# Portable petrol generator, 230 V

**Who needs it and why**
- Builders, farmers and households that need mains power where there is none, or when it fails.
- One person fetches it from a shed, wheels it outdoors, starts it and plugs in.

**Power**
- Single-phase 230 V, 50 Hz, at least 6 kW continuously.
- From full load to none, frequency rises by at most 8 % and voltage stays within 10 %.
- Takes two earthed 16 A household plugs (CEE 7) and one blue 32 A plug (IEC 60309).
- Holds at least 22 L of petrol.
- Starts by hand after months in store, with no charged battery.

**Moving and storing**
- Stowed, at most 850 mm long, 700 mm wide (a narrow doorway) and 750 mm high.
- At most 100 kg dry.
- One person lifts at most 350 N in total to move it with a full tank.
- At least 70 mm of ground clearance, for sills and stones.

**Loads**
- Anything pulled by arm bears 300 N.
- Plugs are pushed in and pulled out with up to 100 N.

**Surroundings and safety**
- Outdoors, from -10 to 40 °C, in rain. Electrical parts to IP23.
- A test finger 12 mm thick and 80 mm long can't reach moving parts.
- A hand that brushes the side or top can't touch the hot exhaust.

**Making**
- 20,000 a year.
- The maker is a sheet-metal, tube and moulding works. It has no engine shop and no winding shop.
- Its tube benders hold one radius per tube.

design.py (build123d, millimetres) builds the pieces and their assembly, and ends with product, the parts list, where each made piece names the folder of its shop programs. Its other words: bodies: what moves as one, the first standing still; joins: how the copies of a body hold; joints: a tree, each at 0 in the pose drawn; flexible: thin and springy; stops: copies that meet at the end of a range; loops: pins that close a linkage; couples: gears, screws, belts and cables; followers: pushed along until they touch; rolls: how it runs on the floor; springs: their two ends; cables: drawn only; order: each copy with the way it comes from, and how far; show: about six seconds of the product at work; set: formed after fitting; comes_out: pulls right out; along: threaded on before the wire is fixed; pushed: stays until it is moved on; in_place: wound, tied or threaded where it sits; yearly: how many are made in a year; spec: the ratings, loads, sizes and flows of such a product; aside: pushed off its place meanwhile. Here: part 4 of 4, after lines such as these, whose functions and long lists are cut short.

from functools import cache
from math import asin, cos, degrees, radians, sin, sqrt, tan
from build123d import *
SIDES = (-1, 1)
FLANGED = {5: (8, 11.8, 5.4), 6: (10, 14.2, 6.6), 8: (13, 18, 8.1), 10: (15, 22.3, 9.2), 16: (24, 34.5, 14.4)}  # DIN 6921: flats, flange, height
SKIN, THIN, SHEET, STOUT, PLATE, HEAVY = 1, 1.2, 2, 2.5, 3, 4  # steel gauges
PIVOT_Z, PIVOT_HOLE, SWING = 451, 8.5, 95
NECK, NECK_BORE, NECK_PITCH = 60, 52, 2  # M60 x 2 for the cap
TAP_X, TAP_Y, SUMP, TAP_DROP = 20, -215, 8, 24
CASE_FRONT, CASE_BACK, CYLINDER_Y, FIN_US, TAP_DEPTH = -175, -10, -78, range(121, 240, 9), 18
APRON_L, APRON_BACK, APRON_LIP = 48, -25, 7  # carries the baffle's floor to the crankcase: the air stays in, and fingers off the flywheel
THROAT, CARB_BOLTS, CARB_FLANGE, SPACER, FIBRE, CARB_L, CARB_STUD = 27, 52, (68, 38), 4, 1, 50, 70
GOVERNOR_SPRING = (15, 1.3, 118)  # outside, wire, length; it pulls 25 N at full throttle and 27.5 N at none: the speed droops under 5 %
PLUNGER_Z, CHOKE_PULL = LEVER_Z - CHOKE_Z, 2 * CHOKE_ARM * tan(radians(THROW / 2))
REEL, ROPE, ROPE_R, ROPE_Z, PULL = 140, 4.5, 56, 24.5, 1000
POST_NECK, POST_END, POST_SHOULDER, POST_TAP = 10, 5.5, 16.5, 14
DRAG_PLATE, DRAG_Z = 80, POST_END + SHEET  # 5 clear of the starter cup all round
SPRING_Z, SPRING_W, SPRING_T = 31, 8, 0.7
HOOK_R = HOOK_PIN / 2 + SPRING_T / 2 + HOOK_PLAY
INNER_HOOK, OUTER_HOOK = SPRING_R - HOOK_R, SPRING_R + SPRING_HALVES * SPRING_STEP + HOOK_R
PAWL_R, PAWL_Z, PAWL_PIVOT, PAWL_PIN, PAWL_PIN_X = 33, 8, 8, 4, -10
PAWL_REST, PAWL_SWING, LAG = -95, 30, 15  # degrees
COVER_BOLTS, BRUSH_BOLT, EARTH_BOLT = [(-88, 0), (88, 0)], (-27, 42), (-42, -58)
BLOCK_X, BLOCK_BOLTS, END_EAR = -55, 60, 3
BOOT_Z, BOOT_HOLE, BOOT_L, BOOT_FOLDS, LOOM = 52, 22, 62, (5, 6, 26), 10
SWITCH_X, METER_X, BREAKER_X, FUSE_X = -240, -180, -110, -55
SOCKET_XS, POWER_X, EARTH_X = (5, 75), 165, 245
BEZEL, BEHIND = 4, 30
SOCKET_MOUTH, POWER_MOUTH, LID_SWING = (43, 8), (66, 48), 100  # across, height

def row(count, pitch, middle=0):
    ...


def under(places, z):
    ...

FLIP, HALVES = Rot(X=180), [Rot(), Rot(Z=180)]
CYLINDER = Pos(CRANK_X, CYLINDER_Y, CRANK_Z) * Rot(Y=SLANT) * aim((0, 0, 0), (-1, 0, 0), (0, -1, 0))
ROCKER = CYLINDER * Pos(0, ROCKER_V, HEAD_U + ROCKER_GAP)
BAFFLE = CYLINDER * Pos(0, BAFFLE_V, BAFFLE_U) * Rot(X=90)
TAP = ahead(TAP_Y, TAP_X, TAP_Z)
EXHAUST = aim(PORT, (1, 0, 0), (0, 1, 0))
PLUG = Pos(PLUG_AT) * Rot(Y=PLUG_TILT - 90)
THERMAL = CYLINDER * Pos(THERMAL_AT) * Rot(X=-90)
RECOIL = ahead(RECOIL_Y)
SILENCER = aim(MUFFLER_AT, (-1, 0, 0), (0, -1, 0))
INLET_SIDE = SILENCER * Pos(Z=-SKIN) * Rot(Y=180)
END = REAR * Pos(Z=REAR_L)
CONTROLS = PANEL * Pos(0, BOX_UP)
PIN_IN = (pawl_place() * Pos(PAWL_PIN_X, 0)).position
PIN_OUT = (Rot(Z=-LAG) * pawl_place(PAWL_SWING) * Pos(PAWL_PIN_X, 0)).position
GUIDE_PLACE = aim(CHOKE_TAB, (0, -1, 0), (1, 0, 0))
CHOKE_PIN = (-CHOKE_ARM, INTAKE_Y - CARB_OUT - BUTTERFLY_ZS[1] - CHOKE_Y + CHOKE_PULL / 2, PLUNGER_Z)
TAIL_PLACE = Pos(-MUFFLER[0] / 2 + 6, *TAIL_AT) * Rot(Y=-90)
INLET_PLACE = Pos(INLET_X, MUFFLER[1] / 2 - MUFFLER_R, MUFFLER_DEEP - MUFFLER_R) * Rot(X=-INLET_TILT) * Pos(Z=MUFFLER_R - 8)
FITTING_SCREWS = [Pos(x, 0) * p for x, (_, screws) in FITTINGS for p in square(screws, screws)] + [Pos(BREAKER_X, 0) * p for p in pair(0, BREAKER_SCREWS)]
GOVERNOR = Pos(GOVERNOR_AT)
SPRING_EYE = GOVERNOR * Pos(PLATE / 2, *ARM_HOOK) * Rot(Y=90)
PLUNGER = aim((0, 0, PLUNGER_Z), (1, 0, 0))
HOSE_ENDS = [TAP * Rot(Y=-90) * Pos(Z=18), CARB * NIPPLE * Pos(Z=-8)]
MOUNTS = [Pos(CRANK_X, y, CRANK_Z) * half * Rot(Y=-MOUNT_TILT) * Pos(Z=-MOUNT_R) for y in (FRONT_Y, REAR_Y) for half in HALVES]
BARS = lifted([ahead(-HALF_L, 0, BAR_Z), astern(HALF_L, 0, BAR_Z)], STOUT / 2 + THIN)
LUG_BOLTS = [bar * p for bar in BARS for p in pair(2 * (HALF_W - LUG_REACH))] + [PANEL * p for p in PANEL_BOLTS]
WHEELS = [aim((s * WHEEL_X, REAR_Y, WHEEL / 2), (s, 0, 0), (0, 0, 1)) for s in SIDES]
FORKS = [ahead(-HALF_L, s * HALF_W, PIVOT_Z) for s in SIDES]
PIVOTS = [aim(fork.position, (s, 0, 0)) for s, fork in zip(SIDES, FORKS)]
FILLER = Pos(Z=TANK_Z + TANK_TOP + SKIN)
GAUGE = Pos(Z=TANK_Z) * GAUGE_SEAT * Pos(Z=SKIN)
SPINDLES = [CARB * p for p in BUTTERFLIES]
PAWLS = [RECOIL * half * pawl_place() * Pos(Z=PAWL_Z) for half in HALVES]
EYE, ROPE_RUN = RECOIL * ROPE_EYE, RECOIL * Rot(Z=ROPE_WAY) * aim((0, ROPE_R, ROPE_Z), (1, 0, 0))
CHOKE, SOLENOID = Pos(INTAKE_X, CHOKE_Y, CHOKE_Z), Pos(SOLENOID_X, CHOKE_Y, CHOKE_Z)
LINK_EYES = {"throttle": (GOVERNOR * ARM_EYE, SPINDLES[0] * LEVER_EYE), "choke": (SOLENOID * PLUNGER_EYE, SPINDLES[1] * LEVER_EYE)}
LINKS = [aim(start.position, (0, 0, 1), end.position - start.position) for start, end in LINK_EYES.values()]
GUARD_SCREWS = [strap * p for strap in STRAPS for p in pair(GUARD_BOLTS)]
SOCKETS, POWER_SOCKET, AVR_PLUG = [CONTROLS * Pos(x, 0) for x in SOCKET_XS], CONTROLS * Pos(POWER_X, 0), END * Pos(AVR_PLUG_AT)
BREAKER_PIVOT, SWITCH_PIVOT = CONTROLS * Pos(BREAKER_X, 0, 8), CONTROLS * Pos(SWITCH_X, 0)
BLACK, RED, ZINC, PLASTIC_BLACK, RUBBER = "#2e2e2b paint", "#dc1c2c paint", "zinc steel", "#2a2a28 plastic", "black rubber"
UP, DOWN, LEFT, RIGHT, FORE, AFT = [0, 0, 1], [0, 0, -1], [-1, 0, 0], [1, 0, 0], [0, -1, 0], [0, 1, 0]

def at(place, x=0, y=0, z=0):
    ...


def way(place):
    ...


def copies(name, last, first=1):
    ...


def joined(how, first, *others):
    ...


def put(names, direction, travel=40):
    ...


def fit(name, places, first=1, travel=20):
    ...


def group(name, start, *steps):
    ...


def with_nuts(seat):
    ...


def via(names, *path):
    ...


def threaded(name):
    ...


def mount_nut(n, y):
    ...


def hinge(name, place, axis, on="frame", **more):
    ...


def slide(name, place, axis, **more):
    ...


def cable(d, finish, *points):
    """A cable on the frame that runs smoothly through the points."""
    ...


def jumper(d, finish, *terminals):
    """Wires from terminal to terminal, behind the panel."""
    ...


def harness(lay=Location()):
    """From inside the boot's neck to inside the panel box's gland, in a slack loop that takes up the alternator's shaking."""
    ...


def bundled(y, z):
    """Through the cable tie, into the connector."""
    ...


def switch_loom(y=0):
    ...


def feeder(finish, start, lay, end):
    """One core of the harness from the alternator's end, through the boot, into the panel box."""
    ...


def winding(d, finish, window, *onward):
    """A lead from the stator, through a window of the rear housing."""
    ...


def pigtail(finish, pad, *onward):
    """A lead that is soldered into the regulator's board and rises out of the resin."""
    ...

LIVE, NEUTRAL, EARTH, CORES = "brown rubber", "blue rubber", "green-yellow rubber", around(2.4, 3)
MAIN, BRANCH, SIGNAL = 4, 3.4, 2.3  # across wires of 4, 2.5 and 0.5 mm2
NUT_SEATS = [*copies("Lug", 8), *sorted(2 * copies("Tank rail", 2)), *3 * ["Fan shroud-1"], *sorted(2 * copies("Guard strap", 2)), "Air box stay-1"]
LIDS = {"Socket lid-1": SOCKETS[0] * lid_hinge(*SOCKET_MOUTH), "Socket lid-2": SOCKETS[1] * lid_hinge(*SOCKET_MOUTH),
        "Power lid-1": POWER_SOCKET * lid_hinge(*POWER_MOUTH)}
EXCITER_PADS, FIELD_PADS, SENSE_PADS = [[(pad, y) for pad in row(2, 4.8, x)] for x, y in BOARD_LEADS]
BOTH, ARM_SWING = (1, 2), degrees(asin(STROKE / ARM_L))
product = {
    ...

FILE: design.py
    "joins": [
        # MIG welds
        *joined("weld", "Front hoop-1", "Rear hoop-1", *copies("Top tube", 2), *copies("Tank rail", 2), "Cross member-1", "Lug-1", "Lug-2", "Lug-5", "Lug-6"),
        *joined("weld", "Rear hoop-1", *copies("Top tube", 2), *copies("Tank rail", 2), "Rear member-1", "Lug-3", "Lug-4", "Lug-7", "Lug-8"),
        *joined("weld", "Cross member-1", *copies("Mount bracket", 2)), *joined("weld", "Rear member-1", *copies("Mount bracket", 4, 3)),
        *joined("weld", "Axle-1", *copies("Axle plate", 2), *copies("Axle collar", 2)),
        *[j for n in BOTH for j in joined("weld", f"Hub-{n}", *copies("Wheel disc", 2 * n, 2 * n - 1))],
        *[[f"Fork-{n}", f"Handle tube-{n}", "weld"] for n in BOTH],
        ["Filler neck-1", "Tank top-1", "weld"], ["Tailpipe-1", "Outlet shell-1", "weld"],
        ["Exhaust flange-1", "Exhaust pipe-1", "weld"], ["Exhaust pipe-1", "Inlet shell-1", "weld"],
        # seam, spot, stud and projection welds
        *joined("weld", "Tank bottom-1", "Tank top-1", "Outlet nut-1", *copies("Shield stud", 4)), *joined("weld", "Tank top-1", *copies("Gauge nut", 2)),
        *[[*copies("Wheel disc", 2 * n, 2 * n - 1), "weld"] for n in BOTH],
        *joined("weld", "Muffler baffle-1", "Inlet shell-1", "Outlet shell-1"),
        *joined("weld", "Inlet shell-1", "Muffler stay-1", "Guard strap-2"), ["Guard strap-1", "Outlet shell-1", "weld"],
        ["Guard end-1", "Muffler guard-1", "weld"], ["Breather plate-1", "Rocker cover-1", "weld"],
        *joined("weld", "Recoil case-1", "Reel post-1", "Rope ferrule-1"),
        *[[f"Weld nut-{n}", seat, "weld"] for n, seat in enumerate(NUT_SEATS, 1)],
        *[j for n in BOTH for j in joined("press", f"Hub-{n}", *copies("Wheel bush", 2 * n, 2 * n - 1))],
        *[j for n in BOTH for j in joined("press", f"Handle tube-{n}", f"Stop cap-{n}", f"Grip-{n}")],
        ["Hook pin-1", "Reel post-1", "press"], ["Bearing inner ring-1", "Rotor-1", "press"],
        ["Cap seal-1", "Fuel cap-1", "press"],  # caught behind the cap's thread
        ["Engine switch-1", "Panel-1", "snap"], ["Breather valve-1", "Breather plate-1", "snap"], ["Choke guide-1", "Choke bracket-1", "snap"],
        *joined("glue", "Potting-1", "Regulator case-1", "Regulator board-1"),
        # clips and lid come off by hand to clean the foam
        *[j for half in ("Air box-1", "Air lid-1") for j in joined("snap", half, *copies("Air clip", 2))],
        *joined("press", "Fuel hose-1", "Fuel tap-1", "Carburettor-1"), *joined("clamp", "Fuel hose-1", *copies("Hose clip", 2)),
    ],
    "joints": [
        *[hinge(f"handle {n}", FORKS[n - 1], LEFT, range=[0, SWING], holds_by="hand") for n in BOTH],
        *[hinge(f"wheel {n}", WHEELS[n - 1], RIGHT) for n in BOTH],
        hinge("crank", RECOIL, AFT),
        hinge("reel", RECOIL, AFT),
        hinge("lag", RECOIL, FORE, "reel", range=[0, LAG]),
        *[hinge(f"pawl {n}", PAWLS[n - 1], FORE, "reel") for n in BOTH],
        slide("pull", EYE, way(EYE), range=[0, PULL], after={"lag": LAG}, slack=True),  # the grip hangs on its rope, and only the hand guides it
        hinge("tap", TAP, AFT, range=[0, 90], holds_by=["Fuel tap-1", "Tap lever-1"]),
        {"name": "cap", "type": "screw", "on": "frame", "moves": "cap", "at": at(FILLER), "axis": UP,
         "pitch": NECK_PITCH, "range": [0, 1440], "comes_out": True},
        hinge("breaker", BREAKER_PIVOT, FORE, range=[0, 60], holds_by=["Breaker-1", "Breaker lever-1"]),
        hinge("ignition", SWITCH_PIVOT, FORE, range=[0, 30], holds_by=["Engine switch-1", "Switch rocker-1"]),
        hinge("governor", GOVERNOR, DOWN, range=[0, ARM_SWING], holds_by="load"),
        hinge("throttle", SPINDLES[0], UP), hinge("choke", SPINDLES[1], UP),
        # the hand shuts the choke; the hand opens it, or else the solenoid does when the running engine is warm
        slide("choke rod", CHOKE * GUIDE_PLACE, FORE, range=[0, CHOKE_PULL], holds_by=["Choke guide-1", "Choke rod-1"]),
        slide("plunger", SOLENOID * PLUNGER, LEFT),
        hinge("throttle link", LINKS[0], UP, "governor"), hinge("choke link", LINKS[1], UP, "plunger"),
        *[hinge(f"lid {n}", pivot, FORE, range=[0, LID_SWING], holds_by="hand") for n, pivot in enumerate(LIDS.values(), 1)],
    ],
    "stops": [{"joint": f"handle {n}", "at": angle, "between": [f"{name}-{n}", "Front hoop-1"]}
              for n in BOTH for angle, name in ((0, "Grip"), (SWING, "Stop cap"))],
    "loops": [{"type": "slot", "between": ["lag", f"pawl {n}"], "at": at(PAWLS[n - 1], PAWL_PIN_X, z=-1.5), "axis": FORE,
               "along": list((Rot(X=90) * Pos((PIN_OUT - PIN_IN).normalized())).position)} for n in BOTH]
             + [{"between": [f"{valve} link", valve], "at": at(eye), "axis": UP} for valve, (_, eye) in LINK_EYES.items()]
             + [{"type": "slot", "between": ["choke", "choke rod"], "at": at(CHOKE, *CHOKE_PIN), "axis": UP, "along": list(SPINDLES[1].x_axis.direction)}],
    "couples": [{"follows": "reel", "drive": "pull", "ratio": degrees(1 / ROPE_R), "cable": True}],  # the rope's outer turns lie further out
    "followers": [{"joint": "crank", "between": ["Starter cup-1", "Pawl-1"], "pushed": True}],  # both pawls push, until the engine fires
    "springs": [{"copy": "Recoil spring-1", "from": ["frame", at(RECOIL, INNER_HOOK - HOOK_R, z=SPRING_Z + SPRING_W / 2)],
                 "to": ["reel", at(RECOIL, OUTER_HOOK + HOOK_R, z=SPRING_Z + SPRING_W / 2)]},
                {"copy": "Friction spring-1", "from": ["frame", at(RECOIL, z=POST_SHOULDER)], "to": ["lag", at(RECOIL, z=DRAG_Z)]},
                {"copy": "Governor spring-1", "from": ["frame", at(SPRING_EYE, z=GOVERNOR_SPRING[2])], "to": ["governor", at(SPRING_EYE)]}],
    "rolls": {"along": FORE, "wheels": [[f"wheel {n}", f"Tyre-{n}"] for n in BOTH]},  # the handles first tilt the feet off the floor
    "cables": [
        {"d": ROPE, "finish": "white fabric", "through": [["reel", at(ROPE_RUN), way(ROPE_RUN)], ["frame", at(ROPE_RUN, z=50), way(ROPE_RUN)],
                                                          ["frame", at(EYE, z=-4), way(EYE)], ["pull", at(EYE, z=36), way(EYE)]]},
        # plug lead
        cable(7, RUBBER, at(PLUG, z=54), at(PLUG, 0, -14, 54), (-160, -120, 448), (-105, -120, 440), (-62, -125, 415), (-38, -132, 393), (-14, -148, 388),
              (-6, CASE_FRONT + 5, 388)),
        # choke solenoid with the thermal switch in series, charge coil and ignition, through the connector to the engine switch
        cable(5, RUBBER, at(SOLENOID, 10, -8.5, PLUNGER_Z), at(SOLENOID, 30, -26, -22), (10, -204, 402), (75, -226, 402), *bundled(3, 1)),
        cable(3, RUBBER, at(SOLENOID, -10, 8.5, PLUNGER_Z), at(SOLENOID, -12, 20, -4), at(THERMAL, 16, 0, 32), at(THERMAL, 4, 0, 14)),
        cable(5, RUBBER, at(THERMAL, -4, 0, 14), at(THERMAL, -2, 0, 34), at(SOLENOID, 0, 16, 14), at(SOLENOID, 2, -20, 10), at(SOLENOID, 14, -38, -20),
              (10, -240, 402), (75, -238, 402), *bundled(-3, 1)),
        *[cable(3, finish, (108 + dx, -163, 376), (108 + dx, -165, 402), (102 + dx, -190, 410), (88 + dx, -222, 409), *bundled(dx, 6))
          for dx, finish in ((-3, "orange rubber"), (0, RUBBER), (3, "orange rubber"))],
        cable(LOOM - 2, RUBBER, *switch_loom()), *[cable(SIGNAL, RUBBER, *switch_loom(1.5 * s), at(SWITCH_PIVOT, -3 * s, 0, -17)) for s in SIDES],
        # main winding to the terminal block; exciter and sense windings through the plug to the regulator; regulator to the brushes
        *[winding(MAIN, finish, window, at(END, BLOCK_X, y, 29), at(END, BLOCK_X, y, 18))
          for finish, window, y in ((LIVE, (-51, 48), 10), (NEUTRAL, (-46, 53), -10))],
        *[winding(SIGNAL, "yellow rubber", (x, -68), at(AVR_PLUG, x, -22), at(AVR_PLUG, x, -13)) for x in row(4, 4)],
        *[pigtail("yellow rubber", pad, at(AVR_PLUG, x + 14, 30, 2), at(AVR_PLUG, x, 22), at(AVR_PLUG, x, 13))
          for pad, x in zip(EXCITER_PADS + SENSE_PADS, row(4, 4))],
        *[pigtail("red rubber", pad, at(END, x, BRUSH_BOLT[1], 22), at(END, x, BRUSH_BOLT[1], 8)) for pad, x in zip(FIELD_PADS, row(2, 8))],
        # terminal block to breaker, in a sleeve; from there to the sockets and the voltmeter; earth
        cable(LOOM, RUBBER, *harness()),
        feeder(LIVE, (BLOCK_X, 10, 18), CORES[0], (BREAKER_X - 9, 14, -BEHIND)), feeder(NEUTRAL, (BLOCK_X, -10, 18), CORES[1], (BREAKER_X + 9, 14, -BEHIND)),
        feeder(EARTH, (*EARTH_BOLT, FLANGED[5][2]), CORES[2], (EARTH_X, 0, -THIN - FLANGED[6][2])),
        *jumper(MAIN, LIVE, (BREAKER_X - 9, -14), (POWER_X - 11, 6)), *jumper(MAIN, NEUTRAL, (BREAKER_X + 9, -14), (POWER_X + 11, 6)),
        *jumper(BRANCH, LIVE, (METER_X - 9, 0), (BREAKER_X - 9, -14), (FUSE_X, -8)), *jumper(BRANCH, LIVE, (FUSE_X, 8), *[(x - 10, 0) for x in SOCKET_XS]),
        *jumper(BRANCH, NEUTRAL, (METER_X + 9, 0), (BREAKER_X + 9, -14), *[(x + 10, 0) for x in SOCKET_XS]),
        *jumper(BRANCH, EARTH, *[(x, -13) for x in (*SOCKET_XS, POWER_X)]),
        cable(MAIN, EARTH, at(CONTROLS, POWER_X, -13, -BEHIND), at(CONTROLS, POWER_X + 10, -13, -45),
              at(CONTROLS, EARTH_X, 0, -35), at(CONTROLS, EARTH_X, 0, -THIN - FLANGED[6][2])),
    ],
    "order": [
        {"put": ["Front hoop-1"]}, put(copies("Top tube", 2), AFT), put("Rear hoop-1", AFT), put(["Cross member-1", "Rear member-1"], DOWN),
        *[with_nuts(seat) for seat in dict.fromkeys(NUT_SEATS)],
        put("@Tank rail-1", LEFT, 80), put("@Tank rail-2", RIGHT, 80), put(copies("Mount bracket", 4), UP), *fit("@Lug", LUG_BOLTS),
        put(copies("Leg", 2), DOWN), *[put(copies(name, 2), DOWN) for name in ("Foot", "Foot sleeve", "Foot bolt")], put(copies("Foot nut", 2), UP, 20),
        group("axle", "Axle-1", put(copies("Axle plate", 2), UP), *fit("Axle collar", WHEELS, travel=60)),
        put("@axle", DOWN), via(copies("Base bolt", 8), (0, 0, 100), (0, -800, 0)), put(copies("Base nut", 8), DOWN),
        *[step for n, out, back in ((1, LEFT, RIGHT), (2, RIGHT, LEFT)) for step in (
            group(f"wheel {n}", f"Hub-{n}", put(f"Wheel disc-{2 * n}", back), put(f"Wheel disc-{2 * n - 1}", out), put(f"Tyre-{n}", out, 60),  # stretched over a cone
                  put(f"Wheel bush-{2 * n}", back), put(f"Wheel bush-{2 * n - 1}", out)),
            put(f"@wheel {n}", out, 60), put(f"Wheel washer-{n}", out), put(f"Split pin-{n}", UP, 25))],
        group("starter", "Reel post-1", put("Recoil case-1", FORE, 60), put("Rope ferrule-1", way(EYE)),
              put("Hook pin-1", AFT, 50), put("Recoil spring-1", AFT, 50),
              put("Reel-1", AFT, 50), put(copies("Pawl", 2), AFT), put("Friction spring-1", AFT),
              put("Friction plate-1", AFT), put("Reel washer-1", AFT), put("Reel bolt-1", AFT),
              put("Starter grip-1", way(EYE))),
        group("rotor", "Rotor-1", put("Alternator fan-1", FORE), put(copies("Fan sleeve", 3), FORE), put(copies("Fan bolt", 3), FORE),
              put(["Bearing inner ring-1", "Bearing outer ring-1"], AFT)),

        group("regulator", "Regulator case-1", put(copies("Regulator sleeve", 2), AFT), put("Regulator board-1", AFT), put(copies("Board screw", 2), AFT),
              {"put": ["Potting-1"], "in_place": "poured"}),
        group("bearing end", "Rear housing-1", put("Creep ring-1", AFT)),
        group("adjuster", "Speed adjuster-1", put("Speed nut-1", RIGHT)),
        group("power unit", ["Engine-1", "Crankshaft-1", "Governor arm-1"], via("@adjuster", (-25, 0, 0), (0, 0, 60)),
              put("Speed nut-2", RIGHT), put("Governor spring-1", UP), put("Thermal switch-1", way(THERMAL)),
              *fit("Isolator", MOUNTS[:2]), *[mount_nut(n, 200) for n in BOTH],
              put("Cooling fan-1", FORE), put("Starter cup-1", FORE), put("Flywheel nut-1", FORE, 60),
              put("@Fan shroud-1", FORE, 130), put("@Air box stay-1", FORE, 100), put(copies("Shroud bolt", 4), FORE),
              put("@starter", FORE), {**put(copies("Recoil bolt", 3), FORE, 100), "aside": {"Starter grip-1": list(EYE.z_axis.direction * 100)}},
              put("Front housing-1", AFT, 60), put(copies("Housing bolt", 4), AFT, 90), put("@rotor", AFT, 70),
              put("Stator-1", AFT, 280), put("@bearing end", AFT, 100),
              put(copies("Stator bolt", 4), AFT, 180), put("Rotor bolt-1", AFT, 280), via("Brush holder-1", (0, 0, 14), (0, 60, 0)),
              put("@regulator", AFT), put("Terminal block-1", AFT), put(copies("End bolt", 5), AFT), put("Regulator plug-1", AFT), put("Harness boot-1", UP),
              *fit("Isolator", MOUNTS[2:], 3), mount_nut(3, 80)),
        via("@power unit", (0, 0, 45), (10, 0, 0), (0, -800, 0)),
        threaded("Earth strap-1"),  # bent round and slipped over the isolator's studs
        *[mount_nut(n, y) for n, y in ((4, 80), (5, -160), (6, -160), (7, 160), (8, 160))],
        put("Cylinder baffle-1", way(CYLINDER), 160 + APRON_L), put(copies("Shroud bolt", 6, 5), way(BAFFLE)),
        group("rocker cover", "Rocker cover-1", put("Breather plate-1", way(ROCKER * FLIP)), put("Breather valve-1", way(ROCKER * FLIP))),
        *[put(name, way(ROCKER), 60) for name in ("Rocker gasket-1", "Rocker seal-1", "@rocker cover", "Rocker washer-1", "Rocker bolt-1")],
        group("outlet half", "Outlet shell-1", put("Tailpipe-1", AFT)),

        group("muffler", "Inlet shell-1", put("Exhaust pipe-1", way(INLET_SIDE * INLET_PLACE)), put("Exhaust flange-1", LEFT), put("Muffler stay-1", RIGHT),
              put("@Guard strap-2", UP), put("Muffler baffle-1", LEFT), put("@outlet half", LEFT), put("@Guard strap-1", LEFT)),
        put("Exhaust gasket-1", RIGHT, 20), via("@muffler", (0, 2, 0), (0, 0, 55), (-300, 0, 0)),
        put(copies("Exhaust bolt", 2), RIGHT, 25), put(copies("Stay bolt", 2), AFT),
        group("guard", "Muffler guard-1", put("Guard end-1", AFT)), via("@guard", (-3, 0, 0), (0, 25, 0), (-300, 0, 0)), *fit("Guard bolt", GUARD_SCREWS),
        group("choke rod", "Choke rod-1", put("Choke guide-1", UP, 9)),
        group("choke", "Choke bracket-1", via("@choke rod", (18, 0, 0), (0, -80, 0)),
              put(["Choke solenoid-1", "Solenoid coil-1", "Plunger-1"], DOWN), put(copies("Solenoid bolt", 2), UP)),
        *[put(names, FORE, CARB_STUD + 10)
          for names in (copies("Intake stud", 2), "Intake gasket-1", "Intake spacer-1", "Intake gasket-2", ["Carburettor-1", "Butterfly-1", "Choke flap-1"])],
        threaded("Throttle link-1"),  # hooked in while the carburettor is loose on its studs
        put("Air box gasket-1", FORE), put("Air box-1", FORE),
        *[put(names, FORE, 60) for names in (copies("Box sleeve", 3), copies("Intake nut", 2), "Air box bolt-1")],
        threaded("Breather hose-1"),  # flexed, and pushed in at both ends
        put("Air filter-1", FORE), put("Air lid-1", FORE), put("Air clip-1", UP, 10), put("Air clip-2", DOWN, 10),
        put("@choke", UP), threaded("Choke link-1"),  # hooked in while the bracket is loose
        put(copies("Choke bolt", 2), UP), put("Connector-1", UP), {"put": ["Cable tie-1"], "in_place": "tied"},
        group("crown", "Tank top-1", put(copies("Gauge nut", 2), DOWN, 80), put("Filler neck-1", UP)),
        group("tank", "Tank bottom-1", put("Outlet nut-1", UP, 100), put(copies("Shield stud", 4), DOWN), put("@crown", UP),
              put("Heat shield-1", DOWN), put(copies("Shield nut", 4), DOWN),
              put("Gauge seal-1", way(GAUGE)), put("Fuel gauge-1", way(GAUGE), 120), put(copies("Gauge screw", 2), way(GAUGE)),
              put(copies("Tank grommet", 4), DOWN), put(copies("Tank sleeve", 4), UP)),
        put("@tank", FORE, 700), put(copies("Tank washer", 4), UP), put(copies("Tank bolt", 4), UP, 30),
        put("Tap seal-1", DOWN, 15), put(["Fuel tap-1", "Tap lever-1"], DOWN, 15),
        threaded("Fuel hose-1"), {"put": copies("Hose clip", 2), "along": "Fuel hose-1"},  # pushed onto both barbs with its clips already on it
        put("Strainer-1", UP, 80), group("cap", "Fuel cap-1", put("Cap seal-1", DOWN)), put("@cap", UP), *fit("End bar", BARS),
        group("box", "Panel box-1", put(copies("Cable gland", 2), LEFT), put(copies("Gland nut", 2), RIGHT, 100), put(copies("Box sleeve", 5, 4), LEFT)),
        group("panel", "Panel-1", put("Voltmeter-1", RIGHT), put(["Breaker-1", "Breaker lever-1"], RIGHT),
              *[put([socket, lid], RIGHT) for socket, lid in zip([*copies("Socket", 2), "Power socket-1"], LIDS)],
              put(copies("Panel screw", len(FITTING_SCREWS)), RIGHT), put(copies("Panel nut", len(FITTING_SCREWS)), LEFT),
              put(["Engine switch-1", "Switch rocker-1"], RIGHT), put(["Socket fuse-1", "Earth stud-1"], LEFT),
              put(["Fuse nut-1", "Earth nut-1"], RIGHT), put("Earth nut-2", RIGHT), put("@box", LEFT),
              put(copies("Box bolt", 2), RIGHT), put(copies("Box nut", 2), LEFT)),
        put("@panel", RIGHT, 120), *fit("Lug bolt", LUG_BOLTS),
        # the panel brings its harness, which goes through the boot to the terminals before they are covered
        put("Earth bolt-1", AFT), put("End cover-1", AFT, 60), put(copies("Cover bolt", 2), AFT, 70),
        *[step for n in BOTH for step in (
            group(f"handle {n}", f"Handle tube-{n}", put(f"Fork-{n}", FORE, 90), put(f"Stop cap-{n}", UP), put(f"Grip-{n}", DOWN, 120)),
            put(f"@handle {n}", FORE))],
        *fit("Pivot bolt", PIVOTS, travel=60), *fit("Pivot nut", under(PIVOTS, 0)),
    ],
    "show": [
        {"move": {"handle 1": SWING, "handle 2": SWING}, "seconds": 1},
        {"move": {"roll": 200}, "seconds": 0.7},
        {"move": {"handle 1": 0, "handle 2": 0}, "seconds": 0.7},
        {"move": {"tap": 90, "ignition": 30, "choke rod": CHOKE_PULL}, "seconds": 0.5},
        {"move": {"lag": LAG}, "seconds": 0.2},  # the plate stays behind while the reel starts to turn
        {"move": {"pull": 500}, "seconds": 0.8},
        {"move": {"lag": 0}, "seconds": 0.2},
        {"move": {"pull": 0}, "seconds": 0.8},
        {"move": {"crank": 1440, "choke rod": 0, "governor": ARM_SWING / 2, "lid 1": LID_SWING, "breaker": 60}, "seconds": 2, "steady": True},
    ],
    "spec": {
        "size": [760, 625, 665], "grams": 88000, "volts": 230, "watts": 7000, "ip": 23,
        "work": [{"drive": "pull", "by": "arm", "out": "crank", "travel": 650, "newtons": 8000}],
        "loads": [{"joint": f"handle {n}", "newtons": 175} for n in BOTH] + [{"joint": "pull", "newtons": 300}],
        "flows": [{"of": "petrol", "bar": 0.02, "in": at(TAP, 0, TAP_DROP + 45), "out": at(HOSE_ENDS[1], z=30),
                   "open": {"tap": 90}, "shut": {"tap": 0}, "bore": 4},
                  # each of the baffle's holes passes this bore; together they have twice the pipe's area, and the tailpipe has as much as the pipe
                  {"of": "exhaust gas", "bar": 0.05, "in": at(EXHAUST, z=12), "out": at(SILENCER * TAIL_PLACE, z=6), "bore": 7}],
    },
}
